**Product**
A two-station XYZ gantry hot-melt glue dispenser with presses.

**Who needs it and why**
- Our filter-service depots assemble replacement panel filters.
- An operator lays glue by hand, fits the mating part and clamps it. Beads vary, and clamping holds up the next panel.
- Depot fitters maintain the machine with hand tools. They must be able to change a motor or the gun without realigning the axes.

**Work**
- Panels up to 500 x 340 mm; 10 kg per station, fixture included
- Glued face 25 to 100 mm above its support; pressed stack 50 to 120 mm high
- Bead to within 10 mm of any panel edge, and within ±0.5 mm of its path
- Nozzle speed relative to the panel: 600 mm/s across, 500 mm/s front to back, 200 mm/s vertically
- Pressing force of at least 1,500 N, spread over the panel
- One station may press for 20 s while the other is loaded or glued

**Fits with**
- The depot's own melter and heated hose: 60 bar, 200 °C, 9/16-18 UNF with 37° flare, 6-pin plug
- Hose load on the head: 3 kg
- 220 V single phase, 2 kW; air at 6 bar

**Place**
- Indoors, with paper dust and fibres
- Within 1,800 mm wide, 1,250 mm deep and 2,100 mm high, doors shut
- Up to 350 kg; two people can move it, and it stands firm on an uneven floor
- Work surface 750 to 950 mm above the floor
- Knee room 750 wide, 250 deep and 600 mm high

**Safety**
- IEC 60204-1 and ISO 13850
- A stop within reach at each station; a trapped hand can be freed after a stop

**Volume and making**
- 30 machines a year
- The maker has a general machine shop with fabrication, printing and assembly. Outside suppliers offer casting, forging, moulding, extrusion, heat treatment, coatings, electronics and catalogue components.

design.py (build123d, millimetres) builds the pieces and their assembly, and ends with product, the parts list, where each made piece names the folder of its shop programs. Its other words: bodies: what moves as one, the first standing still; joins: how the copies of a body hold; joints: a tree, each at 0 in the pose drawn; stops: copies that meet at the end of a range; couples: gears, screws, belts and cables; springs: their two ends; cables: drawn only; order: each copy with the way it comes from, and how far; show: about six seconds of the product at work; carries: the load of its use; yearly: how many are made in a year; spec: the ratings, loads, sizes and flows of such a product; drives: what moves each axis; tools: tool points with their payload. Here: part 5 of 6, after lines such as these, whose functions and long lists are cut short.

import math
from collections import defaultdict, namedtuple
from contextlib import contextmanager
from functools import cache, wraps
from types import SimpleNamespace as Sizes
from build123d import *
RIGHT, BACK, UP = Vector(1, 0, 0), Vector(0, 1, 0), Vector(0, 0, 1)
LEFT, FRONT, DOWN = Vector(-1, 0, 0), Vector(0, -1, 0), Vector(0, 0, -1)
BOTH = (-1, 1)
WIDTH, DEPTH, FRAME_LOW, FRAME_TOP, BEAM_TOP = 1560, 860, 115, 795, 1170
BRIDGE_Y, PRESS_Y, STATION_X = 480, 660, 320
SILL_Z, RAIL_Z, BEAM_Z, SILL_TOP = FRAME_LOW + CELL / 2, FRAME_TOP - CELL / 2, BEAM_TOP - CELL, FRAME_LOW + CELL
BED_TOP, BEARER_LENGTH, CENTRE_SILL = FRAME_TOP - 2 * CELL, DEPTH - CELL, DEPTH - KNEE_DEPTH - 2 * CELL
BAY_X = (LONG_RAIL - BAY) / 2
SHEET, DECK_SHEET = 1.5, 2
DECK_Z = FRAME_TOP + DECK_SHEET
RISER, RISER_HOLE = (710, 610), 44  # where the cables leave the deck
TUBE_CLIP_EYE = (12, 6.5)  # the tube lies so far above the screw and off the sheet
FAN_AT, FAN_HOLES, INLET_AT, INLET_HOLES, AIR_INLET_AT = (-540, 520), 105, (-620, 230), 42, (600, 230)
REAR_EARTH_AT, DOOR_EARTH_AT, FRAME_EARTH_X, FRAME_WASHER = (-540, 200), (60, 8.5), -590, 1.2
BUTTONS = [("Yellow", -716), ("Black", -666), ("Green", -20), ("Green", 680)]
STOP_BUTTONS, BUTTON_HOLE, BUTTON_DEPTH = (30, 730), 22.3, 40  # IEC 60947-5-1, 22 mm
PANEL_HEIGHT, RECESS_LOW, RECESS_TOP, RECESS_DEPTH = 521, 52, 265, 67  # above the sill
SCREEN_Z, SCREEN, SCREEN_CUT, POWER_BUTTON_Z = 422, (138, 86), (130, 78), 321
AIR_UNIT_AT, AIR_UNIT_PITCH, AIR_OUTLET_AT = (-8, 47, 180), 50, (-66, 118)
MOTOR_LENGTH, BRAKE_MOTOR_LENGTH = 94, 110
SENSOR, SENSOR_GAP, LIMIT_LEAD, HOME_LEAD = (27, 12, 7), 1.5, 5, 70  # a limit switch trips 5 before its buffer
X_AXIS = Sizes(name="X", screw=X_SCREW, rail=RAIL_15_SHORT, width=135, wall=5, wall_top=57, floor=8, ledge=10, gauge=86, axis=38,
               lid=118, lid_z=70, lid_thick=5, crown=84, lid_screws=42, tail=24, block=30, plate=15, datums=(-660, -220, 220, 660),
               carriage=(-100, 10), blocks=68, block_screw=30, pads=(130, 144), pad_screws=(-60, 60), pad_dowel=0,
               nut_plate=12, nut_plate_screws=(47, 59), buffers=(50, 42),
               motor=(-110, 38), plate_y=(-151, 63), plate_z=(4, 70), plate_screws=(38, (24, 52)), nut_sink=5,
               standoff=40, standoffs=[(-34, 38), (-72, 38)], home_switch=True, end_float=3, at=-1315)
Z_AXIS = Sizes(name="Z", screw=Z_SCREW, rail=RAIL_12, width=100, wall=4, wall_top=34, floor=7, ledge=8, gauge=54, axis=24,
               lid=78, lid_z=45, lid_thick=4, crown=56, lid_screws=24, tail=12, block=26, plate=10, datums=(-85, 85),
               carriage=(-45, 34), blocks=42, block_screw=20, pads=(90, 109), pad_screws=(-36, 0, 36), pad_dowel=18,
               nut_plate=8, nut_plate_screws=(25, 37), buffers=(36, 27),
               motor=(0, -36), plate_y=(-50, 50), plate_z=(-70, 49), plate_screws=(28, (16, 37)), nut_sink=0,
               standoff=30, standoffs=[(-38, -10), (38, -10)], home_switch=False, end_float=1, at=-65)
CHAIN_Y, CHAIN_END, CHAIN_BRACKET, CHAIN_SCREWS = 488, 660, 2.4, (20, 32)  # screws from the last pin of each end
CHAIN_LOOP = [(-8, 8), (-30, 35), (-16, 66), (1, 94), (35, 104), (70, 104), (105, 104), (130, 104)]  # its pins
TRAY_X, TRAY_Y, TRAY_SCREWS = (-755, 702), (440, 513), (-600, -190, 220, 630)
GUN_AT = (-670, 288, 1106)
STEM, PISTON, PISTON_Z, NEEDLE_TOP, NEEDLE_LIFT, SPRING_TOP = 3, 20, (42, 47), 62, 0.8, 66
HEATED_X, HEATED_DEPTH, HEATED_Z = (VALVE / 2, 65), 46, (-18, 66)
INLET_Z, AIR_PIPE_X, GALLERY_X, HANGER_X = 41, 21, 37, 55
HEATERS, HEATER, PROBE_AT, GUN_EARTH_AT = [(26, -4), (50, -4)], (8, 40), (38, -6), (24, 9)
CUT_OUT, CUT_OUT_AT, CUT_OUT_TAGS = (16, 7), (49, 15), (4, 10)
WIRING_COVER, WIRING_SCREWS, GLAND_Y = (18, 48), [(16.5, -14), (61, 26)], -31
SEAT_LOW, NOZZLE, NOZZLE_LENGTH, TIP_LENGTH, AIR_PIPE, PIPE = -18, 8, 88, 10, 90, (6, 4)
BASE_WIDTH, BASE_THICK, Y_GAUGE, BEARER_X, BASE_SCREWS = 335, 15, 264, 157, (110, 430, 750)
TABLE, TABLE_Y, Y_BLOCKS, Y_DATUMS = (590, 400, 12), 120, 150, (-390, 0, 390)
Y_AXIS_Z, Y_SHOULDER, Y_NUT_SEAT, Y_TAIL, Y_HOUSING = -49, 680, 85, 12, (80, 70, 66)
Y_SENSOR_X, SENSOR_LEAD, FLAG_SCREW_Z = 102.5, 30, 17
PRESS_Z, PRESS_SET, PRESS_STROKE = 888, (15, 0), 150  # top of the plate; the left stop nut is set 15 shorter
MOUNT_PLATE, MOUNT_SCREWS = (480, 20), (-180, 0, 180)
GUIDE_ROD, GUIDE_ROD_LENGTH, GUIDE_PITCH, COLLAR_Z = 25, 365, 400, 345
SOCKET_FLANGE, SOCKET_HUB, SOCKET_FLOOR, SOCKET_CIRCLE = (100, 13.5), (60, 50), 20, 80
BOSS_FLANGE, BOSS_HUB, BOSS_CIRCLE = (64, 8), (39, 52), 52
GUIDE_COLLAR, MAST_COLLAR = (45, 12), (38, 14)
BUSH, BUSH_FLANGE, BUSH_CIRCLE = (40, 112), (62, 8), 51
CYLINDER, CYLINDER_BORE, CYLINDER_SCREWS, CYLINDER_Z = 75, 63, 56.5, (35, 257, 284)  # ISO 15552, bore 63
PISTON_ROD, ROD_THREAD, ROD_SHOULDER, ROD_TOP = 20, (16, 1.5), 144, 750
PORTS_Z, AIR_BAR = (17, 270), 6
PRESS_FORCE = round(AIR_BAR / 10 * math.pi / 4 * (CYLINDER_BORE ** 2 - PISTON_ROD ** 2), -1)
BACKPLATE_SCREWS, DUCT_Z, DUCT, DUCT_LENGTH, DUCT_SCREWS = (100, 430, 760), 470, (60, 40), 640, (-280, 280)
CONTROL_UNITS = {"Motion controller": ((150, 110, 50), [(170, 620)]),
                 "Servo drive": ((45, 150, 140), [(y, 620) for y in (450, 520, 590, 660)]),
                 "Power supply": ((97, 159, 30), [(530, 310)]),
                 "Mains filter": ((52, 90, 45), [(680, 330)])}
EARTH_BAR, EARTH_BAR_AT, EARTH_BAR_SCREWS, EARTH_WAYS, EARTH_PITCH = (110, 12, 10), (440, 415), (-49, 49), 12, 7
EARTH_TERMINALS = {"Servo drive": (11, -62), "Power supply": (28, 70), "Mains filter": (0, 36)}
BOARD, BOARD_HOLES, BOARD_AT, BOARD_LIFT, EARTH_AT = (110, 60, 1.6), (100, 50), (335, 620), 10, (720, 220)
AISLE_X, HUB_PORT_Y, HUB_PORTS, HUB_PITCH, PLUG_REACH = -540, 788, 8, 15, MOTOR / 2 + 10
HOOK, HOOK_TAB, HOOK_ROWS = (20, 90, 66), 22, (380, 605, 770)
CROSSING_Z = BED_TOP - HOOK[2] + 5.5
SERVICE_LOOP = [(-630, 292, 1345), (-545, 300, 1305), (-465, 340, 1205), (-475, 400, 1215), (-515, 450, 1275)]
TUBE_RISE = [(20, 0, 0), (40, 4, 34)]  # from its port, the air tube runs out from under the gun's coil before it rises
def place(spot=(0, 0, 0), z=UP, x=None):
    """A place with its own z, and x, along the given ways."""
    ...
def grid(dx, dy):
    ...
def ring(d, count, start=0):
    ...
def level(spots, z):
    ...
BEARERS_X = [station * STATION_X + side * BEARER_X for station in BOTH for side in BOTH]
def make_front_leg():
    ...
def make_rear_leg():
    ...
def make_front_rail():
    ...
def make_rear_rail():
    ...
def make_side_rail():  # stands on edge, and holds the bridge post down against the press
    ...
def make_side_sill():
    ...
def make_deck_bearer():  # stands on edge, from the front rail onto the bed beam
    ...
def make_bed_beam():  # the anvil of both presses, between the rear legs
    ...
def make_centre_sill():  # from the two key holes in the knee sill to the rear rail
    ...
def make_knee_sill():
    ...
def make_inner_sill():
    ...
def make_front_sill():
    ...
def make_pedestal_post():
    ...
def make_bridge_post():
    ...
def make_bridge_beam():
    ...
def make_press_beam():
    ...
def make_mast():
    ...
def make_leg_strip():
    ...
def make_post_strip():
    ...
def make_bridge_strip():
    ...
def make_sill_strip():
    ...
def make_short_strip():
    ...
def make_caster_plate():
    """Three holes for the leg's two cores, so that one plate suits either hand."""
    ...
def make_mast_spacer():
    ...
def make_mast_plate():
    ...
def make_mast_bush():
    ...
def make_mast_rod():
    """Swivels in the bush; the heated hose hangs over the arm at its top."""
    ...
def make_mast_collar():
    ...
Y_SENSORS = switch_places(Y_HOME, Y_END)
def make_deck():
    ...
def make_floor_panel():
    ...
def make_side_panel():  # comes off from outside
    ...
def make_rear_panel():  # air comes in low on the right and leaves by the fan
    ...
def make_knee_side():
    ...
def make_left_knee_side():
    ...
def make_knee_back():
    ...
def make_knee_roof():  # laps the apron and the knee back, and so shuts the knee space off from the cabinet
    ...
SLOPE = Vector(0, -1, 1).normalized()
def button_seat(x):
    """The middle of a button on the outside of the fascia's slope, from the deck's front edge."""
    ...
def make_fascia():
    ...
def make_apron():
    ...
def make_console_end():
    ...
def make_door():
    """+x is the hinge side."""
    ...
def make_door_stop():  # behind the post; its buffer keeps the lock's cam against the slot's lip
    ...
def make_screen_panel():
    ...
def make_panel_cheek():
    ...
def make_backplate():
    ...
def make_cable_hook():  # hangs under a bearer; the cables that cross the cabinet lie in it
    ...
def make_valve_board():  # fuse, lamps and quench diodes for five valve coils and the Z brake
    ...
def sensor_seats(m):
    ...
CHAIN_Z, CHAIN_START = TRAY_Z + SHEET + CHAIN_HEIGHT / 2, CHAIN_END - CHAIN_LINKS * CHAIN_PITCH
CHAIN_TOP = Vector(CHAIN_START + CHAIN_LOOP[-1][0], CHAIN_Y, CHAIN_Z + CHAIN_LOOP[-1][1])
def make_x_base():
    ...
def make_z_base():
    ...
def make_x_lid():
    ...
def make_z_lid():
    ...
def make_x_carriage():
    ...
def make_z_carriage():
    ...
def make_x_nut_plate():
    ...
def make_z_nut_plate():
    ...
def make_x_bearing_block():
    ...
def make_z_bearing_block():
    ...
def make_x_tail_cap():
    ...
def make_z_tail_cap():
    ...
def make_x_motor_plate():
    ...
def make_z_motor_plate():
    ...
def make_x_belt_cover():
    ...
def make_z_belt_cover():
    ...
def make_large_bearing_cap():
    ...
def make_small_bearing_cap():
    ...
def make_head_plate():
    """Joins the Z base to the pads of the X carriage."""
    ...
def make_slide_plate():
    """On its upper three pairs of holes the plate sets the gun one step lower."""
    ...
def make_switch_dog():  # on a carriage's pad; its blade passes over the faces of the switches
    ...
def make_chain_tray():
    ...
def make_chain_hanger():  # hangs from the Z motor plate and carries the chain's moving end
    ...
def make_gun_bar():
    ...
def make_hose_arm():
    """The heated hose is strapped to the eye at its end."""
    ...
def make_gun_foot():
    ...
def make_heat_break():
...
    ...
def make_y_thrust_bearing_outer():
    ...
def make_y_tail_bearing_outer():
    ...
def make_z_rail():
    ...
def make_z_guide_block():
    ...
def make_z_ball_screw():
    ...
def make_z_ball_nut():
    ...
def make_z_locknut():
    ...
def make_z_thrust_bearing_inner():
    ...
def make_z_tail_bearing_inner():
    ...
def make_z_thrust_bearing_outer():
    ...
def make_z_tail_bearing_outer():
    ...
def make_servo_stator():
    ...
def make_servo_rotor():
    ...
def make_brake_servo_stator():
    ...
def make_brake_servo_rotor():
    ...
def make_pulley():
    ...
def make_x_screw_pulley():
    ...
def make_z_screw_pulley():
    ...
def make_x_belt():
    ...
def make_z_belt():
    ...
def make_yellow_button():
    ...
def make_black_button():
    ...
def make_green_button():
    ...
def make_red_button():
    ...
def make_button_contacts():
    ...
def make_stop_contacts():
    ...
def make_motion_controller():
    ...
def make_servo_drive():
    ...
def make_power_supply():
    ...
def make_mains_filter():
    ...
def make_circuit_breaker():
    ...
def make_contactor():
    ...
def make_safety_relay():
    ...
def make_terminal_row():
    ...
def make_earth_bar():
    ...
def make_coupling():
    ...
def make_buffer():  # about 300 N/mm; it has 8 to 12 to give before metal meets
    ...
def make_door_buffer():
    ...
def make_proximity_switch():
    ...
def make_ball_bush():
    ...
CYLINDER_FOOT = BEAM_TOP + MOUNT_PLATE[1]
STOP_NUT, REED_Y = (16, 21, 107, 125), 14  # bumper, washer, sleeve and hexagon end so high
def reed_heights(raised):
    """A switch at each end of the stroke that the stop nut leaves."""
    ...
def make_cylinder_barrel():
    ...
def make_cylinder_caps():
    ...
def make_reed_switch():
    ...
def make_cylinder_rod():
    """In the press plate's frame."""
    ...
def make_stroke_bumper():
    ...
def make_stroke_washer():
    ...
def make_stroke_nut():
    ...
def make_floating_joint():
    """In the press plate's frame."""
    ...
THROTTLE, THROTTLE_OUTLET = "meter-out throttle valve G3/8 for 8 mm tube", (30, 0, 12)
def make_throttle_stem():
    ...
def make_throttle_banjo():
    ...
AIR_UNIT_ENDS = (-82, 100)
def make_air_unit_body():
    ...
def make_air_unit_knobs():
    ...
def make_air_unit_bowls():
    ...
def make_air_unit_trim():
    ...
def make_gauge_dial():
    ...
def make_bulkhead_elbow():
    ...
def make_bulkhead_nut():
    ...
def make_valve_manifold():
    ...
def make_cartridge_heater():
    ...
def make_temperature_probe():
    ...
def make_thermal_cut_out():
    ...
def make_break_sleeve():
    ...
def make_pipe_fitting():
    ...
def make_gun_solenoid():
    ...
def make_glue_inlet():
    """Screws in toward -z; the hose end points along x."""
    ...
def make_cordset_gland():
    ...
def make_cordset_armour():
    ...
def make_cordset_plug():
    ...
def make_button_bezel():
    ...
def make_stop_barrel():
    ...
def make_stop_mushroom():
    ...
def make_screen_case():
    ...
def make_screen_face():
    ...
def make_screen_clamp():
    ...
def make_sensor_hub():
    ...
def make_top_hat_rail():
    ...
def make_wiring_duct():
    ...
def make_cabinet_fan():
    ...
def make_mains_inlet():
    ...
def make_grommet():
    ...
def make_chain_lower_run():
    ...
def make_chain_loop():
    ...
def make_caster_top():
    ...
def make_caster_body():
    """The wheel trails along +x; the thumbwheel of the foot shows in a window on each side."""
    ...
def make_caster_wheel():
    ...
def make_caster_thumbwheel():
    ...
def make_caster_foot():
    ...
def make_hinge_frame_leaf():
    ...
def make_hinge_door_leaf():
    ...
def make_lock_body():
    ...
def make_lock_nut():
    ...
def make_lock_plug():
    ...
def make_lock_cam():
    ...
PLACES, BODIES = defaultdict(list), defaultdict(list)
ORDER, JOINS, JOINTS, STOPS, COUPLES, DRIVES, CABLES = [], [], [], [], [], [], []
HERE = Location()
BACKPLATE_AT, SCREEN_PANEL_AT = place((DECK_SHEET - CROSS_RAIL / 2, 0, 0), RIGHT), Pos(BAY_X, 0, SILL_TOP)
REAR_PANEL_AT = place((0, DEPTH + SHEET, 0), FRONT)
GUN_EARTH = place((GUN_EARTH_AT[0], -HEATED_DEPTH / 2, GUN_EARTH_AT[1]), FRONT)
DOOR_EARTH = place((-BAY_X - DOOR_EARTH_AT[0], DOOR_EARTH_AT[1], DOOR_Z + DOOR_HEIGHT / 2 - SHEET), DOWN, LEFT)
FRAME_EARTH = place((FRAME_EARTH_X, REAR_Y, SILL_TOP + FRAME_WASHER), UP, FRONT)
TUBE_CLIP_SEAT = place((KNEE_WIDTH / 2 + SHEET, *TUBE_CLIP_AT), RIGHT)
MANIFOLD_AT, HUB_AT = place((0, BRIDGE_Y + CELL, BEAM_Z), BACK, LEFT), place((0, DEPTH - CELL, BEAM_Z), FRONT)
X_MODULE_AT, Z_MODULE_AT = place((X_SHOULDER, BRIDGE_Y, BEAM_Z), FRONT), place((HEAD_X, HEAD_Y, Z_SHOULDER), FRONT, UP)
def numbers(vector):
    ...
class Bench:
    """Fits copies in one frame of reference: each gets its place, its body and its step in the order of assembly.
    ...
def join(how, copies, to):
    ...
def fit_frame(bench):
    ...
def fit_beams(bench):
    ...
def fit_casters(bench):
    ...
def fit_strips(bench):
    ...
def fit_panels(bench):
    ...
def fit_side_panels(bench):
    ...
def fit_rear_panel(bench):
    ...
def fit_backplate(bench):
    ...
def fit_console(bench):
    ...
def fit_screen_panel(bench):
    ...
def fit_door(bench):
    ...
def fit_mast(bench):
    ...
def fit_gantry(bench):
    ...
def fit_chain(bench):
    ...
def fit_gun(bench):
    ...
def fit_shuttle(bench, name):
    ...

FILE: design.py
def fit_deck(bench):
    for row in HOOK_ROWS:
        hooks = [Vector(x, row, BED_TOP) for x in BEARERS_X]
        with bench.on_slots([([spot + FRONT * (HOOK[1] + HOOK_TAB) / 2 for spot in hooks], DOWN, BACK)], then=[RIGHT * 40]):
            bench.step([bench.copy("Cable hook", Pos(spot)) for spot in hooks], RIGHT * 40, UP * 160)
    bench.hammer_nuts(6, [(x, y, FRAME_TOP) for x in BEARERS_X for y in BASE_SCREWS], UP, BACK)
    deck = bench.put("Deck", Pos(0, 0, FRAME_TOP), UP * 400)
    for n, s in enumerate(BOTH, 1):
        fit_shuttle(bench.on(Pos(s * STATION_X, 0, DECK_Z + BASE_THICK)), f"Y{n}")
    join("snap", [bench.put("Grommet", Pos(*RISER, FRAME_TOP), UP * 20)], deck)


def fit_press(bench, name, raised, ports):
    """The stroke nut lands on the cylinder and sets how low the plate comes."""
    plate_at, nut_at = Pos(0, 0, PRESS_Z + raised), Pos(0, 0, CYLINDER_FOOT + CYLINDER_Z[2])
    with bench.on_slots([(level(MOUNT_HOLES, BEAM_TOP), UP, RIGHT)], MOUNT_PLATE[1], ("Cap", 6, 30)), bench.aside(name, UP * 400) as press:
        ram, cylinder = press.on(plate_at, name), press.on(place((0, 0, CYLINDER_FOOT), UP, ports))
        press.put("Press mount", Pos(0, 0, BEAM_TOP))
        press.step([press.copy("Ball bush", Pos(spot)) for spot in level(GUIDES, BEAM_TOP)], DOWN * 60)
        press.screws("Cap", 5, 16, level(BUSH_HOLES, BEAM_TOP - BUSH_FLANGE[1]), DOWN)
        barrel, caps, rod = cylinder.copy("Cylinder barrel"), cylinder.copy("Cylinder caps"), ram.copy("Cylinder rod")
        stack = (("bumper", 0), ("washer", STOP_NUT[0]), ("nut", 0))
        stroke = [press.on(nut_at, name).copy(f"Stroke {part}", Pos(0, 0, z)) for part, z in stack]
        press.step([barrel, caps, rod, *stroke, *[cylinder.copy("Reed switch", Pos(0, 0, z)) for z in reed_heights(raised)]], UP * 240)
        press.screws("Cap", 8, 35, level(grid(CYLINDER_SCREWS, CYLINDER_SCREWS), BEAM_TOP), DOWN)
        press.on(nut_at, name).put("Rod locknut", Pos(0, 0, STOP_NUT[-1]), UP * 70)
        for z, outlet in zip(PORTS_Z, (BACK, DOWN)):
            port = place((CYLINDER / 2, 0, z), RIGHT, cylinder.way(outlet))
            stem, *banjo = cylinder.unit(["Throttle stem", "Throttle banjo"], port, RIGHT * 20)
            join("press", banjo, stem)  # it swivels stiffly on two O-rings
        ram.put("Rod locknut", Pos(0, 0, ROD_SHOULDER - 10), DOWN * 30)
        ram.put("Floating joint", HERE, DOWN * 30)
        ram.put("Rod locknut", Pos(0, 0, BOSS_HUB[1]), DOWN * 40)
        ram.put("Press boss", HERE, DOWN * 30)
        for x, _ in GUIDES:
            with ram.aside(f"{name} guide at {x}", DOWN * 200, at=Pos(x, 0)) as guide:
                guide.put("Rod socket")
                guide.put("Guide rod", Pos(0, 0, SOCKET_FLOOR), UP * 40)
                guide.screws("Cap", 8, 25, [(0, 0, 9)], DOWN)
            ram.put("Stop collar", Pos(x, 0, COLLAR_Z), UP * 50)
            ram.screws("Set", 6, 10, [(x, -GUIDE_COLLAR[0] / 2, COLLAR_Z + GUIDE_COLLAR[1] / 2)], FRONT)
    ram = bench.on(plate_at, name)
    ram.put("Press plate", HERE, DOWN * 5, BACK * 450)
    for spot in level(ring(BOSS_CIRCLE, 4, 45), BOSS_FLANGE[1]):
        ram.screws("Cap", 5, 16, [spot], UP)
    for spot in level(SOCKET_HOLES, SOCKET_FLANGE[1]):
        ram.screws("Cap", 6, 25, [spot], UP)
    bench.joint(name, "slide", (0, 0, BEAM_TOP), UP, range=[0, PRESS_STROKE - raised])
    STOPS.append({"joint": name, "at": 0, "between": [stroke[0], caps]})
    STOPS.append({"joint": name, "at": PRESS_STROKE - raised, "between": [rod, caps]})
    DRIVES.append({"joint": name, "by": [barrel, rod], "rated": PRESS_FORCE, "peak": PRESS_FORCE, "speed": 100})


machine = Bench()
for fit in (fit_frame, fit_panels, fit_casters, fit_screen_panel, fit_door, fit_backplate, fit_console, fit_deck, fit_beams, fit_strips):
    fit(machine)
for number, (side, raised) in enumerate(zip(BOTH, PRESS_SET), 1):
    fit_press(machine.on(Pos(side * STATION_X, PRESS_Y)), f"press {number}", raised, LEFT * side)
for fit in (fit_gantry, fit_chain, fit_gun, fit_side_panels, fit_rear_panel, fit_mast):
    fit(machine)


# ---------------------------------------------------------------- cables and air tubes

POWER, SIGNAL, EARTH, TUBE = "black rubber", "dark grey plastic", "#8fb82c plastic", "#15171c plastic"
MAINS_CABLE, MAINS_BEND = 7, 24  # H05V2V2-F, 2 x 1.5 mm2


def lead(d, finish, *route, bend=None):
    """A cable from corner to corner, bent to four diameters; a body's name puts the corners after it on that body."""
    body, corners = "frame", []
    for item in route:
        if isinstance(item, str):
            body = item
        else:
            corners.append((body, Vector(item)))
    runs = [b - a for (_, a), (_, b) in zip(corners, corners[1:])]
    wanted = [0, *[(bend or 4 * d) * math.tan(math.radians(a.get_angle(b)) / 2) for a, b in zip(runs, runs[1:])], 0]
    room = [min(1, (run.length - 1) / (a + b + 0.01)) for run, a, b in zip(runs, wanted, wanted[1:])]
    through = [(*corners[0], runs[0])]
    for k, (body, corner) in enumerate(corners[1:-1], 1):
        reach = max(wanted[k] * min(room[k - 1], room[k]), 0.4)
        through += [(body, corner + run.normalized() * s * reach, run) for s, run in zip(BOTH, runs[k - 1:])]
    through.append((*corners[-1], runs[-1]))
    CABLES.append({"d": d, "finish": finish, "through": [[body, numbers(spot), numbers(run.normalized())] for body, spot, run in through]})


def twin_lead(d, apart, body, *route):
    """Two single wires side by side: the way there and the way back."""
    for s, colour in zip(BOTH, ("red", "blue")):
        lead(d, f"{colour} silicone", body, *[Vector(spot) + apart * s for spot in route])


def on_backplate(y, z, proud):
    return BACKPLATE_AT.position.X + proud, y, z


def to_drive(n, encoder, y):
    """From the aisle of the cabinet to the motor or the encoder plug of a drive."""
    (_, _, depth), spots = CONTROL_UNITS["Servo drive"]
    plug = on_backplate(spots[n][0] + (11 if encoder else -10), spots[n][1] + (30 if encoder else -50) + 9 * n, depth)
    return (AISLE_X, y, CROSSING_Z), (AISLE_X, *plug[1:]), plug


def to_earth_terminal(name, n, screw):
    """From the front onto one of the two screws of a control unit's earth terminal."""
    (_, _, depth), spots = CONTROL_UNITS[name]
    y, z, _ = Vector(spots[n]) + Vector(EARTH_TERMINALS[name])
    return on_backplate(y, z + 3 * screw, depth + 25), on_backplate(y, z + 3 * screw, depth)


def servo_cable(d, n, encoder, y, *route):
    """Along a route to drive n; at its end a motor cable's earth core leaves the sheath for the drive's earth terminal."""
    *aisle, plug = to_drive(n, encoder, y)
    lead(d, POWER, *route, *aisle, plug)
    if not encoder:
        lead(2, EARTH, *route, *aisle, *to_earth_terminal("Servo drive", n, 1), bend=4 * d)


def to_controller(n, y):
    """From the aisle of the cabinet to a terminal of the controller."""
    (_, _, depth), [(middle, z)] = CONTROL_UNITS["Motion controller"]
    plug = on_backplate(middle - 60 + 15 * (n % 9), z + (44 if n < 9 else -44), depth)
    return (AISLE_X, y, CROSSING_Z), (AISLE_X, *plug[1:]), plug


def riser_lane(n):
    return HOOK_ROWS[1] + (0, 20, 30, -30, -20, -10, 10)[n]


def down_riser(n, top):
    """Through the deck's grommet and into a lane on the middle row of hooks."""
    x, y, _ = Vector(RISER) + Vector([*ring(21, 6), (0, 0)][n])
    return (x, y, top), (x, y, CROSSING_Z), (-AISLE_X, riser_lane(n), CROSSING_Z)


def to_hub(n):
    x, z = HUB_PITCH * (n % HUB_PORTS - (HUB_PORTS - 1) / 2), BEAM_Z + (15 if n < HUB_PORTS else -15)
    return (x, HUB_PORT_Y - 45, z), (x, HUB_PORT_Y, z)


def through_chain(side, layer=0):
    """From the moving end of the drag chain to behind the bridge."""
    y = CHAIN_Y + side
    loop = [(CHAIN_START + x, y, CHAIN_Z + z + layer) for x, z in CHAIN_LOOP[4:0:-1]]
    turn = TRAY_X[1] + 28 - side
    return [(CHAIN_TOP.X + 90 + side, y, CHAIN_TOP.Z + layer), *loop, (CHAIN_START, y, CHAIN_Z - layer),
            "frame", (turn, y, CHAIN_Z - layer), (turn, 575, CHAIN_Z - layer)]


def wire_earth():  # one wire to a way of the earth bar
    (x, z), (middle, height) = INLET_AT, EARTH_BAR_AT
    door = Bench(DOOR_EARTH * Pos(0, 0, LUG_SEAT) * Pos(LUG_MOUTH))
    routes = [("door", door.point(), door.point((14, 0, 0)), door.point((14, 30, 40)), "frame", (-640, 70, 560), (-600, 275, 400)),
              ((x, 837.5, z + 6), (x, 785, z + 6))]
    for seat_at in (REAR_PANEL_AT * Pos(*REAR_EARTH_AT, SHEET + LUG_SEAT), FRAME_EARTH, BACKPLATE_AT * Pos(*EARTH_AT, LUG_SEAT)):
        lug = Bench(seat_at * Pos(LUG_MOUTH))
        routes.append((lug.point(), lug.point((25, 0, 0)), lug.point((25, 0, 60))))
    routes += [to_earth_terminal(name, n, -1)[::-1] for name in EARTH_TERMINALS for n in range(len(CONTROL_UNITS[name][1]))]
    for n, route in enumerate(routes):
        y, low, proud = middle + EARTH_PITCH * (n - (EARTH_WAYS - 1) / 2), height - EARTH_BAR[1] / 2, EARTH_BAR[2] / 2
        lead(3, EARTH, *route, on_backplate(y, low - 25, 70), on_backplate(y, low - 25, proud), on_backplate(y, low, proud))


def wire_cabinet():
    x, z = INLET_AT
    lead(8, POWER, (x, 837.5, z - 4), (x, 700, z - 4), on_backplate(600, 200, 45), on_backplate(125, 200, 45), on_backplate(125, 299, 45))
    supply, relay, over, under = 389.5, (230, 390), DUCT_Z + 16, 245
    # The filter has its line end below and its load end above; the contactor is fed from above and feeds the terminal row from below.
    to_filter = [(130, 381), (130, over), (605, over), (605, under), (680, under), (680, 285)]
    from_contactor = [(160, 301), (160, under), (280, under), (280, 312)]
    for way in (to_filter, from_contactor):
        lead(MAINS_CABLE, POWER, *[on_backplate(y, z, 14) for y, z in way], bend=MAINS_BEND)
    drives = [(y, 545) for y in (455, 505, 580, 655)]
    mains = [((655, 375), (180, 379)), ((705, 375), (555, supply)), *[((305, 368), drive) for drive in drives]]
    links = [*mains, ((505, supply), (380, 368)), ((355, 368), (205, 565)),
             ((330, 368), relay), (relay, (305, 596)), ((230, 565), (355, 596)), ((155, 565), relay)]
    for n, (start, end) in enumerate(links):  # through the duct
        lane, proud = DUCT_Z - 8 + 5 * (n % 4), 14 if 596 in end else 14 + 4 * (n % 3)
        way = [on_backplate(y, z, proud) for y, z in (start, (start[0], lane), (end[0], lane), end)]
        if (start, end) in mains:
            lead(MAINS_CABLE, POWER, *way, bend=MAINS_BEND)
        else:
            lead(4, POWER, *way)
    for n, end in enumerate(drives):  # both channels of safe torque off
        lane = DUCT_Z - 8 + 5 * n
        lead(3, SIGNAL, *[on_backplate(y, z, 27 + 3.5 * n) for y, z in (relay, (relay[0], lane), (end[0], lane), end)])
    for proud in (30, 50):  # the contactor's coil, and its mirror contact
        lead(3, SIGNAL, *[on_backplate(y, z, proud) for y, z in ((220, 290), (220, 265), (175, 265), (175, 301))])
    lead(3, SIGNAL, on_backplate(369, 640, BOARD_LIFT + BOARD[2]), (AISLE_X, 369, 640), *to_drive(1, False, 0)[1:])  # Z brake
    for n, (y, _) in enumerate(CONTROL_UNITS["Servo drive"][1]):
        lead(5, SIGNAL, *[on_backplate(a, z, 25) for a, z in ((230 - 20 * n, 675), (230 - 20 * n, 720 + 7 * n), (y, 720 + 7 * n), (y, 695))])
    x, z = FAN_AT
    twin_lead(1.6, UP, "frame", (x, 837, z), (x, 815, z), (x, 815, 380), (x, 520, 380), on_backplate(520, 380, 30))
    channels = [("Stop", x + 9 * s) for x in STOP_BUTTONS for s in BOTH]
    for n, (kind, x) in enumerate([*BUTTONS, *channels]):
        start = button_seat(x) + UP * DECK_Z - SLOPE * 30 + RIGHT.cross(SLOPE) * 12.5
        y, z = -6 - 4 * n, 700
        relay_way = (AISLE_X, 218, z), (AISLE_X, 218, 320 + 5 * n), on_backplate(218, 320 + 5 * n, 110)
        way = relay_way if kind in ("Stop", "Yellow") else ((AISLE_X, 30, z), *to_controller(n, 70))
        twin_lead(1.6, Vector(2, 1.2, 1.2), "frame", start, start + RIGHT.cross(SLOPE) * 11, (x, y, z), (AISLE_X, y, z), *way)
    lead(6, SIGNAL, *[(BAY_X, y, SILL_TOP + SCREEN_Z) for y in (30, 360)], (BAY_X, 360, CROSSING_Z), *to_controller(15, 360))
    twin_lead(1.6, UP, "frame", *[(BAY_X, y, SILL_TOP + POWER_BUTTON_Z) for y in (BUTTON_DEPTH, 345)], (BAY_X, 345, CROSSING_Z),
              *to_controller(16, 345))


def wire_shuttles():
    for n, s in enumerate(BOTH):
        x, z = s * STATION_X, DECK_Z + BASE_THICK
        for encoder, plug in enumerate(motor_plugs(MOTOR_LENGTH)):
            y, aside, lane = Y_SHOULDER + Y_HOUSING[0] - plug, x - 80 - 20 * encoder, HOOK_ROWS[2] - 20 - 14 * n + 28 * encoder
            way = level([(x - PLUG_REACH, y), (aside, y), (aside, lane)], z + Y_AXIS_Z)
            servo_cable(7, 2 + n, encoder, lane, *way, (aside, lane, CROSSING_Z))
        for k, y in enumerate(Y_SENSORS, 3 * n):
            lane, hole = HOOK_ROWS[0] + 5 * k, y + SENSOR_LEAD
            drop = [(y + SENSOR[0] / 2, z + 5), (hole + 1, z + 5), (hole, 738), (lane, 738), (lane, CROSSING_Z)]
            lead(2, SIGNAL, *[(x + Y_SENSOR_X, *spot) for spot in drop], *to_controller(9 + k, lane))


def wire_gantry():
    for encoder, plug in enumerate(motor_plugs(MOTOR_LENGTH)):
        start = Bench(X_MODULE_AT).point((X_AXIS.block + plug, X_AXIS.motor[0] - PLUG_REACH, X_AXIS.motor[1]))
        servo_cable(8, 0, encoder, riser_lane(4 + encoder), start, start + DOWN * 70, *down_riser(4 + encoder, 840))
    for encoder, plug in enumerate(motor_plugs(BRAKE_MOTOR_LENGTH)):
        start = Bench(Z_MODULE_AT).point((Z_AXIS.block + plug, -PLUG_REACH, Z_AXIS.motor[1]))
        servo_cable(6, 1, encoder, riser_lane(encoder), "X", start, start + RIGHT * 45, *through_chain(3.5 + 7 * encoder),
                    (725, 575, 1100), *down_riser(encoder, 950))
    solenoid = Vector(GUN_AT) + Vector(AIR_PIPE_X, 0, HEATED_Z[1] + AIR_PIPE + 12)
    for n, (finish, port, end) in enumerate(((SIGNAL, (0, 0, 50), ((100, 575, 1100), *to_hub(15))),
                                             (TUBE, (8, 6, 18), ((130, 575, 1110), (110, 531, 1110), (65, 531, 1110))))):
        loop = [Vector(spot) + Vector(0, 5, -5) * n for spot in SERVICE_LOOP]
        start = solenoid + Vector(port)
        rise = [start + Vector(spot) for spot in TUBE_RISE] if finish == TUBE else loop[:1]
        lead(6, finish, "Z", start, *rise, loop[1], "X", *loop[2:], *through_chain(7 * n - 10.5), (735, 575, end[0][2]), *end)
    for n, spot in enumerate(sensor_seats(Z_AXIS)):
        start = Bench(Z_MODULE_AT).point(spot) + LEFT * 3.5 + UP * SENSOR[0] * (0.5 - n)
        z = 1228 + 4 * n
        lead(3, SIGNAL, "X", start, (start.X, start.Y, z), (start.X, 425, z), (-505, 425, z), *through_chain(14 * n - 7, 4),
             (735, 575, 1130 + 5 * n), (100, 575, 1130 + 5 * n), *to_hub(3 + n))
    for n, spot in enumerate(sensor_seats(X_AXIS)):
        side = -1 if n < 2 else 1
        start = Bench(X_MODULE_AT).point(spot) + Vector(side * SENSOR[0] / 2, 0, 2)
        way = [(start.X + side * 12, start.Y), (start.X + side * 30, 438), (TRAY_X[n // 2] + side * 14, 438), (TRAY_X[n // 2] + side * 14, 585)]
        lead(2, SIGNAL, start, *level(way, start.Z), (*way[-1], 1150 - 3 * n), (side * 90, 585, 1150 - 3 * n), *to_hub((8, 9, 14)[n]))
    coils = on_backplate(BOARD_AT[0] + 15, BOARD_AT[1] + 20, BOARD_LIFT + BOARD[2])
    lead(9, SIGNAL, (60, 806, BEAM_Z - 8), (690, 806, BEAM_Z - 8), *down_riser(2, 1070), (AISLE_X, riser_lane(2), CROSSING_Z),
         (AISLE_X, *coils[1:]), coils)
    lead(8, SIGNAL, (60, 806, BEAM_Z + 8), (690, 806, BEAM_Z + 8), *down_riser(6, 1086), *to_controller(17, riser_lane(6)))


def wire_gun():  # under the wiring cover; the live core reaches both heaters only through the cut-out
    gun, front, gland = Bench(Pos(GUN_AT)), -HEATED_DEPTH / 2, Vector(HEATED_X[1] - 5, GLAND_Y, 0)
    feed, load = (Vector(CUT_OUT_AT[0] - s * CUT_OUT_TAGS[0], front - CUT_OUT_TAGS[1], CUT_OUT_AT[1]) for s in BOTH)
    lead(1.2, "brown silicone", "Z", *map(gun.point, (gland + UP, feed + DOWN * 11, feed)))
    for x, z in HEATERS:
        lead(1.2, "brown silicone", "Z", *map(gun.point, (load, (x, load.Y, z + 1), (x, front + 2, z + 1))))
        lead(1.2, "blue silicone", "Z", *map(gun.point, ((x, front + 2, z - 1), (x, GLAND_Y, z - 1), gland + DOWN)))
    x, z = PROBE_AT
    twin_lead(1, UP, "Z", *map(gun.point, ((x, front - 4, z), (x, front - 12, z), gland)))
    lug = gun.on(GUN_EARTH * Pos(GUN_LUG_MOUTH))
    lead(1.6, "#8fb82c silicone", "Z", lug.point(), lug.point((3, 0, 0)), lug.point((6, -6, 2)), gun.point(gland))


def pipe_air():
    x, y, z = Vector(AIR_UNIT_AT) + SCREEN_PANEL_AT.position
    inlet_x, inlet_z = AIR_INLET_AT
    clipped = [Bench(TUBE_CLIP_SEAT).point((along, *TUBE_CLIP_EYE)) for along in (90, -40)]
    lead(8, TUBE, (inlet_x, DEPTH - 10.5, inlet_z), (inlet_x, 520, inlet_z), *clipped, (clipped[1].X, 120, z), (clipped[1].X, y, z),
         (x + AIR_UNIT_ENDS[0], y, z))
    high, low, _ = down_riser(3, 1080)
    lead(8, TUBE, (x + AIR_UNIT_ENDS[1], y, z), (735, y, z), (735, 300, z), (*low[:2], z), high, (600, 531, BEAM_Z), (65, 531, BEAM_Z))
    spur = Vector(BAY_X + AIR_OUTLET_AT[0], RECESS_DEPTH + 12, SILL_TOP + AIR_OUTLET_AT[1])
    lead(8, TUBE, spur, spur + BACK * 120, (735, spur.Y + 120, z))
    switch = Bench(MANIFOLD_AT).point((50, -17, 50))
    lead(3, SIGNAL, switch, switch + BACK * 40, *to_hub(2))  # pressure switch
    for n, s in enumerate(BOTH):
        port, (lower, upper) = STATION_X - CYLINDER / 2 - THROTTLE_OUTLET[2], [CYLINDER_FOOT + z for z in PORTS_Z]
        down = [(port, PRESS_Y, upper - 30), (port, PRESS_Y, upper - 70), (port + 8, PRESS_Y, 1280), (222, 695, 1195), (50, 710, 1195),
                (20, 660, BEAM_Z + 12), (20, 580, BEAM_Z + 12)]
        up = [(port, PRESS_Y + 30, lower), (port, 730, lower - 6), (45, 730, 1195), (20, 690, BEAM_Z - 12), (20, 580, BEAM_Z - 12)]
        for way in (down, up):
            lead(8, TUBE, *[(s * x, y, z) for x, y, z in way])
        for end, port in zip(BOTH, (10 + 3 * n, 11 + n)):  # both coils of the valve
            z = BEAM_Z + end * 66
            lead(3, SIGNAL, (s * 20, 557, z - end * 14), (s * 20, 557, z), (s * 8, 640, z), *to_hub(port))
        for k, z in enumerate(reed_heights(PRESS_SET[n])):
            x, y = STATION_X - 37, PRESS_Y - s * REED_Y
            lead(2.5, SIGNAL, (s * x, y, CYLINDER_FOOT + z - 12), (s * (x - 6), y, 1238), (s * 200, 743, 1193), (s * 55, 743, 1193),
                 *to_hub(k + 6 * n))


for wire in (wire_earth, wire_cabinet, wire_shuttles, wire_gantry, wire_gun, pipe_air):
    wire()

NOZZLE_AT = numbers(Vector(GUN_AT) + UP * (SEAT_LOW - NOZZLE_LENGTH - TIP_LENGTH))
GLUE_IN = numbers(Vector(GUN_AT) + Vector(HEATED_X[1] + 38.5, 0, INLET_Z - 24))

SPRING_ENDS = [numbers(Vector(GUN_AT) + UP * z) for z in (SPRING_TOP, PISTON_Z[1])]

BEAD_X, BEAD_Y = [s * 200 - STATION_X - GUN_AT[0] for s in BOTH], (40, 300)
UNDER_PRESS, LIFTED = PRESS_Y - TABLE_Y, [PRESS_STROKE - raised for raised in PRESS_SET]
CYCLE = [({"press 1": LIFTED[0], "press 2": LIFTED[1], "X": BEAD_X[0], "Y1": BEAD_Y[0]}, 1.2), ({"Z": -120, "Y2": UNDER_PRESS}, 1.1),
         ({"needle": NEEDLE_LIFT}, 0.1), ({"Y1": BEAD_Y[1], "press 2": LIFTED[1] / 2}, 0.6), ({"X": BEAD_X[1], "press 2": 0}, 0.7),
         ({"Y1": BEAD_Y[0]}, 0.6), ({"X": BEAD_X[0]}, 0.7), ({"needle": 0, "Z": 0}, 0.6),
         ({"Y1": UNDER_PRESS, "press 2": LIFTED[1], "X": BEAD_X[0] + 2 * STATION_X}, 1.2), ({"press 1": 0, "Y2": 0}, 1.2)]

if __name__ == "__main__":
    assembly = Compound(children=[
        *[at * make_front_leg() for at in PLACES["Front leg"]],  # Front leg
        *[at * make_rear_leg() for at in PLACES["Rear leg"]],  # Rear leg
        *[at * make_front_rail() for at in PLACES["Front rail"]],  # Front rail
        *[at * make_rear_rail() for at in PLACES["Rear rail"]],  # Rear rail
        *[at * make_side_rail() for at in PLACES["Side rail"]],  # Side rail
        *[at * make_side_sill() for at in PLACES["Side sill"]],  # Side sill
        *[at * make_deck_bearer() for at in PLACES["Deck bearer"]],  # Deck bearer
        *[at * make_bed_beam() for at in PLACES["Bed beam"]],  # Bed beam
        *[at * make_centre_sill() for at in PLACES["Centre sill"]],  # Centre sill
        *[at * make_knee_sill() for at in PLACES["Knee sill"]],  # Knee sill
        *[at * make_inner_sill() for at in PLACES["Inner sill"]],  # Inner sill
        *[at * make_front_sill() for at in PLACES["Front sill"]],  # Front sill
        *[at * make_pedestal_post() for at in PLACES["Pedestal post"]],  # Pedestal post
        *[at * make_bridge_post() for at in PLACES["Bridge post"]],  # Bridge post
        *[at * make_bridge_beam() for at in PLACES["Bridge beam"]],  # Bridge beam
        *[at * make_press_beam() for at in PLACES["Press beam"]],  # Press beam
        *[at * make_mast() for at in PLACES["Mast"]],  # Mast
        *[at * make_leg_strip() for at in PLACES["Leg strip"]],  # Leg strip
        *[at * make_post_strip() for at in PLACES["Post strip"]],  # Post strip
        *[at * make_bridge_strip() for at in PLACES["Bridge strip"]],  # Bridge strip
        *[at * make_sill_strip() for at in PLACES["Sill strip"]],  # Sill strip
        *[at * make_short_strip() for at in PLACES["Short strip"]],  # Short strip
        *[at * make_caster_plate() for at in PLACES["Caster plate"]],  # Caster plate
        *[at * make_mast_spacer() for at in PLACES["Mast spacer"]],  # Mast spacer
        *[at * make_mast_plate() for at in PLACES["Mast plate"]],  # Mast plate
        *[at * make_mast_bush() for at in PLACES["Mast bush"]],  # Mast bush
        *[at * make_mast_rod() for at in PLACES["Mast rod"]],  # Mast rod
        *[at * make_mast_collar() for at in PLACES["Mast collar"]],  # Mast collar
        *[at * make_deck() for at in PLACES["Deck"]],  # Deck
        *[at * make_floor_panel() for at in PLACES["Floor panel"]],  # Floor panel
        *[at * make_side_panel() for at in PLACES["Side panel"]],  # Side panel
        *[at * make_rear_panel() for at in PLACES["Rear panel"]],  # Rear panel
        *[at * make_knee_side() for at in PLACES["Knee side"]],  # Knee side
        *[at * make_left_knee_side() for at in PLACES["Left knee side"]],  # Left knee side
        *[at * make_knee_back() for at in PLACES["Knee back"]],  # Knee back
        *[at * make_knee_roof() for at in PLACES["Knee roof"]],  # Knee roof
        *[at * make_fascia() for at in PLACES["Fascia"]],  # Fascia
        *[at * make_apron() for at in PLACES["Apron"]],  # Apron
        *[at * make_console_end() for at in PLACES["Console end"]],  # Console end
        *[at * make_door() for at in PLACES["Door"]],  # Door
        *[at * make_door_stop() for at in PLACES["Door stop"]],  # Door stop
        *[at * make_screen_panel() for at in PLACES["Screen panel"]],  # Screen panel
        *[at * make_panel_cheek() for at in PLACES["Panel cheek"]],  # Panel cheek
        *[at * make_backplate() for at in PLACES["Backplate"]],  # Backplate
        *[at * make_cable_hook() for at in PLACES["Cable hook"]],  # Cable hook
        *[at * make_valve_board() for at in PLACES["Valve board"]],  # Valve board
        *[at * make_x_base() for at in PLACES["X base"]],  # X base
        *[at * make_z_base() for at in PLACES["Z base"]],  # Z base
        *[at * make_x_lid() for at in PLACES["X lid"]],  # X lid
        *[at * make_z_lid() for at in PLACES["Z lid"]],  # Z lid
        *[at * make_x_carriage() for at in PLACES["X carriage"]],  # X carriage
        *[at * make_z_carriage() for at in PLACES["Z carriage"]],  # Z carriage
        *[at * make_x_nut_plate() for at in PLACES["X nut plate"]],  # X nut plate
        *[at * make_z_nut_plate() for at in PLACES["Z nut plate"]],  # Z nut plate
        *[at * make_x_bearing_block() for at in PLACES["X bearing block"]],  # X bearing block
        *[at * make_z_bearing_block() for at in PLACES["Z bearing block"]],  # Z bearing block
        *[at * make_x_tail_cap() for at in PLACES["X tail cap"]],  # X tail cap
        *[at * make_z_tail_cap() for at in PLACES["Z tail cap"]],  # Z tail cap
        *[at * make_x_motor_plate() for at in PLACES["X motor plate"]],  # X motor plate
        *[at * make_z_motor_plate() for at in PLACES["Z motor plate"]],  # Z motor plate
        *[at * make_x_belt_cover() for at in PLACES["X belt cover"]],  # X belt cover
        *[at * make_z_belt_cover() for at in PLACES["Z belt cover"]],  # Z belt cover
        *[at * make_large_bearing_cap() for at in PLACES["Large bearing cap"]],  # Large bearing cap
        *[at * make_small_bearing_cap() for at in PLACES["Small bearing cap"]],  # Small bearing cap
        *[at * make_head_plate() for at in PLACES["Head plate"]],  # Head plate
        *[at * make_slide_plate() for at in PLACES["Slide plate"]],  # Slide plate
        *[at * make_switch_dog() for at in PLACES["Switch dog"]],  # Switch dog
        *[at * make_chain_tray() for at in PLACES["Chain tray"]],  # Chain tray
        *[at * make_chain_hanger() for at in PLACES["Chain hanger"]],  # Chain hanger
        *[at * make_gun_bar() for at in PLACES["Gun bar"]],  # Gun bar
        *[at * make_hose_arm() for at in PLACES["Hose arm"]],  # Hose arm
        *[at * make_gun_foot() for at in PLACES["Gun foot"]],  # Gun foot
        *[at * make_heat_break() for at in PLACES["Heat break"]],  # Heat break
        *[at * make_heated_block() for at in PLACES["Heated block"]],  # Heated block
        *[at * make_wiring_cover() for at in PLACES["Wiring cover"]],  # Wiring cover
        *[at * make_valve_body() for at in PLACES["Valve body"]],  # Valve body
        *[at * make_valve_needle() for at in PLACES["Valve needle"]],  # Valve needle
        *[at * make_valve_spring() for at in PLACES["Valve spring"]],  # Valve spring
        *[at * make_valve_cap() for at in PLACES["Valve cap"]],  # Valve cap
        *[at * make_valve_seat() for at in PLACES["Valve seat"]],  # Valve seat
        *[at * make_nozzle() for at in PLACES["Nozzle"]],  # Nozzle
        *[at * make_nozzle_tip() for at in PLACES["Nozzle tip"]],  # Nozzle tip
        *[at * make_air_pipe() for at in PLACES["Air pipe"]],  # Air pipe
        *[at * make_shuttle_base() for at in PLACES["Shuttle base"]],  # Shuttle base
        *[at * make_y_motor_housing() for at in PLACES["Y motor housing"]],  # Y motor housing
        *[at * make_y_tail_block() for at in PLACES["Y tail block"]],  # Y tail block
        *[at * make_y_nut_bracket() for at in PLACES["Y nut bracket"]],  # Y nut bracket
        *[at * make_saddle() for at in PLACES["Saddle"]],  # Saddle
        *[at * make_switch_flag() for at in PLACES["Switch flag"]],  # Switch flag
        *[at * make_stop_block() for at in PLACES["Stop block"]],  # Stop block
        *[at * make_cover_strip() for at in PLACES["Cover strip"]],  # Cover strip
        *[at * make_table() for at in PLACES["Table"]],  # Table
        *[at * make_side_fence() for at in PLACES["Side fence"]],  # Side fence
        *[at * make_rear_fence() for at in PLACES["Rear fence"]],  # Rear fence
        *[at * make_press_mount() for at in PLACES["Press mount"]],  # Press mount
        *[at * make_press_plate() for at in PLACES["Press plate"]],  # Press plate
        *[at * make_rod_socket() for at in PLACES["Rod socket"]],  # Rod socket
        *[at * make_press_boss() for at in PLACES["Press boss"]],  # Press boss
        *[at * make_guide_rod() for at in PLACES["Guide rod"]],  # Guide rod
        *[at * make_stop_collar() for at in PLACES["Stop collar"]],  # Stop collar
        *[at * make_nut_m3() for at in PLACES["Nut M3"]],  # Nut M3
        *[at * make_nut_m4() for at in PLACES["Nut M4"]],  # Nut M4
        *[at * make_nut_m5() for at in PLACES["Nut M5"]],  # Nut M5
        *[at * make_rod_locknut() for at in PLACES["Rod locknut"]],  # Rod locknut
        *[at * make_dowel() for at in PLACES["Dowel"]],  # Dowel
        *[at * make_clinch_nut_m4() for at in PLACES["Clinch nut M4"]],  # Clinch nut M4
        *[at * make_clinch_nut_m5() for at in PLACES["Clinch nut M5"]],  # Clinch nut M5
        *[at * make_hammer_nut_m5() for at in PLACES["Hammer nut M5"]],  # Hammer nut M5
        *[at * make_hammer_nut_m6() for at in PLACES["Hammer nut M6"]],  # Hammer nut M6
        *[at * make_spring_lock_washer() for at in PLACES["Spring lock washer"]],  # Spring lock washer
        *[at * make_frame_lock_washer() for at in PLACES["Frame lock washer"]],  # Frame lock washer
        *[at * make_contact_washer() for at in PLACES["Contact washer"]],  # Contact washer
        *[at * make_toothed_washer() for at in PLACES["Toothed washer"]],  # Toothed washer
        *[at * make_earth_lug() for at in PLACES["Earth lug"]],  # Earth lug
        *[at * make_frame_earth_lug() for at in PLACES["Frame earth lug"]],  # Frame earth lug
        *[at * make_gun_earth_lug() for at in PLACES["Gun earth lug"]],  # Gun earth lug
        *[at * make_lead_grommet() for at in PLACES["Lead grommet"]],  # Lead grommet
        *[at * make_tube_grommet() for at in PLACES["Tube grommet"]],  # Tube grommet
        *[at * make_end_cap() for at in PLACES["End cap"]],  # End cap
        *[at * make_bed_bracket() for at in PLACES["Bed bracket"]],  # Bed bracket
        *[at * make_tube_clip() for at in PLACES["Tube clip"]],  # Tube clip
        *[at * make_stem_seal() for at in PLACES["Stem seal"]],  # Stem seal
        *[at * make_piston_seal() for at in PLACES["Piston seal"]],  # Piston seal
        *[at * make_seat_seal() for at in PLACES["Seat seal"]],  # Seat seal
        *[at * make_inlet_seal() for at in PLACES["Inlet seal"]],  # Inlet seal
        *[at * make_port_seal() for at in PLACES["Port seal"]],  # Port seal
        *[at * make_x_cover_post() for at in PLACES["X cover post"]],  # X cover post
        *[at * make_z_cover_post() for at in PLACES["Z cover post"]],  # Z cover post
        *[at * make_board_post() for at in PLACES["Board post"]],  # Board post
        *[at * make_x_rail() for at in PLACES["X rail"]],  # X rail
        *[at * make_x_guide_block() for at in PLACES["X guide block"]],  # X guide block
        *[at * make_x_ball_screw() for at in PLACES["X ball screw"]],  # X ball screw
        *[at * make_x_ball_nut() for at in PLACES["X ball nut"]],  # X ball nut
        *[at * make_x_locknut() for at in PLACES["X locknut"]],  # X locknut
        *[at * make_x_thrust_bearing_inner() for at in PLACES["X thrust bearing inner"]],  # X thrust bearing inner
        *[at * make_x_tail_bearing_inner() for at in PLACES["X tail bearing inner"]],  # X tail bearing inner
        *[at * make_x_thrust_bearing_outer() for at in PLACES["X thrust bearing outer"]],  # X thrust bearing outer
        *[at * make_x_tail_bearing_outer() for at in PLACES["X tail bearing outer"]],  # X tail bearing outer
        *[at * make_y_rail() for at in PLACES["Y rail"]],  # Y rail
        *[at * make_y_guide_block() for at in PLACES["Y guide block"]],  # Y guide block
        *[at * make_y_ball_screw() for at in PLACES["Y ball screw"]],  # Y ball screw
        *[at * make_y_ball_nut() for at in PLACES["Y ball nut"]],  # Y ball nut
        *[at * make_y_locknut() for at in PLACES["Y locknut"]],  # Y locknut
        *[at * make_y_thrust_bearing_inner() for at in PLACES["Y thrust bearing inner"]],  # Y thrust bearing inner
        *[at * make_y_tail_bearing_inner() for at in PLACES["Y tail bearing inner"]],  # Y tail bearing inner
        *[at * make_y_thrust_bearing_outer() for at in PLACES["Y thrust bearing outer"]],  # Y thrust bearing outer
        *[at * make_y_tail_bearing_outer() for at in PLACES["Y tail bearing outer"]],  # Y tail bearing outer
        *[at * make_z_rail() for at in PLACES["Z rail"]],  # Z rail
        *[at * make_z_guide_block() for at in PLACES["Z guide block"]],  # Z guide block
        *[at * make_z_ball_screw() for at in PLACES["Z ball screw"]],  # Z ball screw
        *[at * make_z_ball_nut() for at in PLACES["Z ball nut"]],  # Z ball nut
        *[at * make_z_locknut() for at in PLACES["Z locknut"]],  # Z locknut
        *[at * make_z_thrust_bearing_inner() for at in PLACES["Z thrust bearing inner"]],  # Z thrust bearing inner
        *[at * make_z_tail_bearing_inner() for at in PLACES["Z tail bearing inner"]],  # Z tail bearing inner
        *[at * make_z_thrust_bearing_outer() for at in PLACES["Z thrust bearing outer"]],  # Z thrust bearing outer
        *[at * make_z_tail_bearing_outer() for at in PLACES["Z tail bearing outer"]],  # Z tail bearing outer
        *[at * make_servo_stator() for at in PLACES["Servo stator"]],  # Servo stator
        *[at * make_servo_rotor() for at in PLACES["Servo rotor"]],  # Servo rotor
        *[at * make_brake_servo_stator() for at in PLACES["Brake servo stator"]],  # Brake servo stator
        *[at * make_brake_servo_rotor() for at in PLACES["Brake servo rotor"]],  # Brake servo rotor
        *[at * make_pulley() for at in PLACES["Pulley"]],  # Pulley
        *[at * make_x_screw_pulley() for at in PLACES["X screw pulley"]],  # X screw pulley
        *[at * make_z_screw_pulley() for at in PLACES["Z screw pulley"]],  # Z screw pulley
        *[at * make_x_belt() for at in PLACES["X belt"]],  # X belt
        *[at * make_z_belt() for at in PLACES["Z belt"]],  # Z belt
        *[at * make_yellow_button() for at in PLACES["Yellow button"]],  # Yellow button
        *[at * make_black_button() for at in PLACES["Black button"]],  # Black button
        *[at * make_green_button() for at in PLACES["Green button"]],  # Green button
        *[at * make_red_button() for at in PLACES["Red button"]],  # Red button
        *[at * make_button_contacts() for at in PLACES["Button contacts"]],  # Button contacts
        *[at * make_stop_contacts() for at in PLACES["Stop contacts"]],  # Stop contacts
        *[at * make_motion_controller() for at in PLACES["Motion controller"]],  # Motion controller
        *[at * make_servo_drive() for at in PLACES["Servo drive"]],  # Servo drive
        *[at * make_power_supply() for at in PLACES["Power supply"]],  # Power supply
        *[at * make_mains_filter() for at in PLACES["Mains filter"]],  # Mains filter
        *[at * make_circuit_breaker() for at in PLACES["Circuit breaker"]],  # Circuit breaker
        *[at * make_contactor() for at in PLACES["Contactor"]],  # Contactor
        *[at * make_safety_relay() for at in PLACES["Safety relay"]],  # Safety relay
        *[at * make_terminal_row() for at in PLACES["Terminal row"]],  # Terminal row
        *[at * make_earth_bar() for at in PLACES["Earth bar"]],  # Earth bar
        *[at * make_coupling() for at in PLACES["Coupling"]],  # Coupling
        *[at * make_buffer() for at in PLACES["Buffer"]],  # Buffer
        *[at * make_door_buffer() for at in PLACES["Door buffer"]],  # Door buffer
        *[at * make_proximity_switch() for at in PLACES["Proximity switch"]],  # Proximity switch
        *[at * make_ball_bush() for at in PLACES["Ball bush"]],  # Ball bush
        *[at * make_cylinder_barrel() for at in PLACES["Cylinder barrel"]],  # Cylinder barrel
        *[at * make_cylinder_caps() for at in PLACES["Cylinder caps"]],  # Cylinder caps
        *[at * make_reed_switch() for at in PLACES["Reed switch"]],  # Reed switch
        *[at * make_cylinder_rod() for at in PLACES["Cylinder rod"]],  # Cylinder rod
        *[at * make_stroke_bumper() for at in PLACES["Stroke bumper"]],  # Stroke bumper
        *[at * make_stroke_washer() for at in PLACES["Stroke washer"]],  # Stroke washer
        *[at * make_stroke_nut() for at in PLACES["Stroke nut"]],  # Stroke nut
        *[at * make_floating_joint() for at in PLACES["Floating joint"]],  # Floating joint
        *[at * make_throttle_stem() for at in PLACES["Throttle stem"]],  # Throttle stem
        *[at * make_throttle_banjo() for at in PLACES["Throttle banjo"]],  # Throttle banjo
        *[at * make_air_unit_body() for at in PLACES["Air unit body"]],  # Air unit body
        *[at * make_air_unit_knobs() for at in PLACES["Air unit knobs"]],  # Air unit knobs
        *[at * make_air_unit_bowls() for at in PLACES["Air unit bowls"]],  # Air unit bowls
        *[at * make_air_unit_trim() for at in PLACES["Air unit trim"]],  # Air unit trim
        *[at * make_gauge_dial() for at in PLACES["Gauge dial"]],  # Gauge dial
        *[at * make_bulkhead_elbow() for at in PLACES["Bulkhead elbow"]],  # Bulkhead elbow
        *[at * make_bulkhead_nut() for at in PLACES["Bulkhead nut"]],  # Bulkhead nut
        *[at * make_valve_manifold() for at in PLACES["Valve manifold"]],  # Valve manifold
        *[at * make_cartridge_heater() for at in PLACES["Cartridge heater"]],  # Cartridge heater
        *[at * make_temperature_probe() for at in PLACES["Temperature probe"]],  # Temperature probe
        *[at * make_thermal_cut_out() for at in PLACES["Thermal cut-out"]],  # Thermal cut-out
        *[at * make_break_sleeve() for at in PLACES["Break sleeve"]],  # Break sleeve
        *[at * make_pipe_fitting() for at in PLACES["Pipe fitting"]],  # Pipe fitting
        *[at * make_gun_solenoid() for at in PLACES["Gun solenoid"]],  # Gun solenoid
        *[at * make_glue_inlet() for at in PLACES["Glue inlet"]],  # Glue inlet
        *[at * make_cordset_gland() for at in PLACES["Cordset gland"]],  # Cordset gland
        *[at * make_cordset_armour() for at in PLACES["Cordset armour"]],  # Cordset armour
        *[at * make_cordset_plug() for at in PLACES["Cordset plug"]],  # Cordset plug
        *[at * make_button_bezel() for at in PLACES["Button bezel"]],  # Button bezel
        *[at * make_stop_barrel() for at in PLACES["Stop barrel"]],  # Stop barrel
        *[at * make_stop_mushroom() for at in PLACES["Stop mushroom"]],  # Stop mushroom
        *[at * make_screen_case() for at in PLACES["Screen case"]],  # Screen case
        *[at * make_screen_face() for at in PLACES["Screen face"]],  # Screen face
        *[at * make_screen_clamp() for at in PLACES["Screen clamp"]],  # Screen clamp
        *[at * make_sensor_hub() for at in PLACES["Sensor hub"]],  # Sensor hub
        *[at * make_top_hat_rail() for at in PLACES["Top-hat rail"]],  # Top-hat rail
        *[at * make_wiring_duct() for at in PLACES["Wiring duct"]],  # Wiring duct
        *[at * make_cabinet_fan() for at in PLACES["Cabinet fan"]],  # Cabinet fan
        *[at * make_mains_inlet() for at in PLACES["Mains inlet"]],  # Mains inlet
        *[at * make_grommet() for at in PLACES["Grommet"]],  # Grommet
        *[at * make_chain_lower_run() for at in PLACES["Chain lower run"]],  # Chain lower run
        *[at * make_chain_loop() for at in PLACES["Chain loop"]],  # Chain loop
        *[at * make_caster_top() for at in PLACES["Caster top"]],  # Caster top
        *[at * make_caster_body() for at in PLACES["Caster body"]],  # Caster body
        *[at * make_caster_wheel() for at in PLACES["Caster wheel"]],  # Caster wheel
        *[at * make_caster_thumbwheel() for at in PLACES["Caster thumbwheel"]],  # Caster thumbwheel
        *[at * make_caster_foot() for at in PLACES["Caster foot"]],  # Caster foot
        *[at * make_hinge_frame_leaf() for at in PLACES["Hinge frame leaf"]],  # Hinge frame leaf
        *[at * make_hinge_door_leaf() for at in PLACES["Hinge door leaf"]],  # Hinge door leaf
        *[at * make_lock_body() for at in PLACES["Lock body"]],  # Lock body
        *[at * make_lock_nut() for at in PLACES["Lock nut"]],  # Lock nut
        *[at * make_lock_plug() for at in PLACES["Lock plug"]],  # Lock plug
        *[at * make_lock_cam() for at in PLACES["Lock cam"]],  # Lock cam
        *[at * make_screw("Button", 3, 6) for at in PLACES["Button screw M3x6"]],  # Button screw M3x6
        *[at * make_screw("Button", 3, 8) for at in PLACES["Button screw M3x8"]],  # Button screw M3x8
        *[at * make_screw("Button", 3, 10) for at in PLACES["Button screw M3x10"]],  # Button screw M3x10
        *[at * make_screw("Button", 3, 12) for at in PLACES["Button screw M3x12"]],  # Button screw M3x12
        *[at * make_screw("Button", 4, 6) for at in PLACES["Button screw M4x6"]],  # Button screw M4x6
        *[at * make_screw("Button", 4, 8) for at in PLACES["Button screw M4x8"]],  # Button screw M4x8
        *[at * make_screw("Button", 4, 10) for at in PLACES["Button screw M4x10"]],  # Button screw M4x10
        *[at * make_screw("Button", 4, 20) for at in PLACES["Button screw M4x20"]],  # Button screw M4x20
        *[at * make_screw("Button", 4, 30) for at in PLACES["Button screw M4x30"]],  # Button screw M4x30
        *[at * make_screw("Button", 5, 8) for at in PLACES["Button screw M5x8"]],  # Button screw M5x8
        *[at * make_screw("Button", 5, 10) for at in PLACES["Button screw M5x10"]],  # Button screw M5x10
        *[at * make_screw("Button", 5, 12) for at in PLACES["Button screw M5x12"]],  # Button screw M5x12
        *[at * make_screw("Button", 8, 20) for at in PLACES["Button screw M8x20"]],  # Button screw M8x20
        *[at * make_screw("Cap", 3, 8) for at in PLACES["Cap screw M3x8"]],  # Cap screw M3x8
        *[at * make_screw("Cap", 3, 10) for at in PLACES["Cap screw M3x10"]],  # Cap screw M3x10
        *[at * make_screw("Cap", 3, 20) for at in PLACES["Cap screw M3x20"]],  # Cap screw M3x20
        *[at * make_screw("Cap", 4, 10) for at in PLACES["Cap screw M4x10"]],  # Cap screw M4x10
        *[at * make_screw("Cap", 4, 12) for at in PLACES["Cap screw M4x12"]],  # Cap screw M4x12
        *[at * make_screw("Cap", 4, 16) for at in PLACES["Cap screw M4x16"]],  # Cap screw M4x16
        *[at * make_screw("Cap", 4, 20) for at in PLACES["Cap screw M4x20"]],  # Cap screw M4x20
        *[at * make_screw("Cap", 4, 30) for at in PLACES["Cap screw M4x30"]],  # Cap screw M4x30
        *[at * make_screw("Cap", 4, 35) for at in PLACES["Cap screw M4x35"]],  # Cap screw M4x35
        *[at * make_screw("Cap", 5, 12) for at in PLACES["Cap screw M5x12"]],  # Cap screw M5x12
        *[at * make_screw("Cap", 5, 16) for at in PLACES["Cap screw M5x16"]],  # Cap screw M5x16
        *[at * make_screw("Cap", 5, 20) for at in PLACES["Cap screw M5x20"]],  # Cap screw M5x20
        *[at * make_screw("Cap", 5, 25) for at in PLACES["Cap screw M5x25"]],  # Cap screw M5x25
        *[at * make_screw("Cap", 5, 30) for at in PLACES["Cap screw M5x30"]],  # Cap screw M5x30
        *[at * make_screw("Cap", 6, 16) for at in PLACES["Cap screw M6x16"]],  # Cap screw M6x16
        *[at * make_screw("Cap", 6, 20) for at in PLACES["Cap screw M6x20"]],  # Cap screw M6x20
        *[at * make_screw("Cap", 6, 25) for at in PLACES["Cap screw M6x25"]],  # Cap screw M6x25
        *[at * make_screw("Cap", 6, 30) for at in PLACES["Cap screw M6x30"]],  # Cap screw M6x30
        *[at * make_screw("Cap", 6, 60) for at in PLACES["Cap screw M6x60"]],  # Cap screw M6x60
        *[at * make_screw("Cap", 8, 16) for at in PLACES["Cap screw M8x16"]],  # Cap screw M8x16
        *[at * make_screw("Cap", 8, 20) for at in PLACES["Cap screw M8x20"]],  # Cap screw M8x20
        *[at * make_screw("Cap", 8, 25) for at in PLACES["Cap screw M8x25"]],  # Cap screw M8x25
        *[at * make_screw("Cap", 8, 35) for at in PLACES["Cap screw M8x35"]],  # Cap screw M8x35
        *[at * make_screw("Countersunk", 3, 10) for at in PLACES["Countersunk screw M3x10"]],  # Countersunk screw M3x10
        *[at * make_screw("Countersunk", 5, 10) for at in PLACES["Countersunk screw M5x10"]],  # Countersunk screw M5x10
        *[at * make_screw("Countersunk", 5, 12) for at in PLACES["Countersunk screw M5x12"]],  # Countersunk screw M5x12
        *[at * make_screw("Countersunk", 6, 18) for at in PLACES["Countersunk screw M6x18"]],  # Countersunk screw M6x18
        *[at * make_screw("Hexagon", 8, 16) for at in PLACES["Hexagon screw M8x16"]],  # Hexagon screw M8x16
        *[at * make_screw("Set", 4, 10) for at in PLACES["Set screw M4x10"]],  # Set screw M4x10
        *[at * make_screw("Set", 5, 6) for at in PLACES["Set screw M5x6"]],  # Set screw M5x6
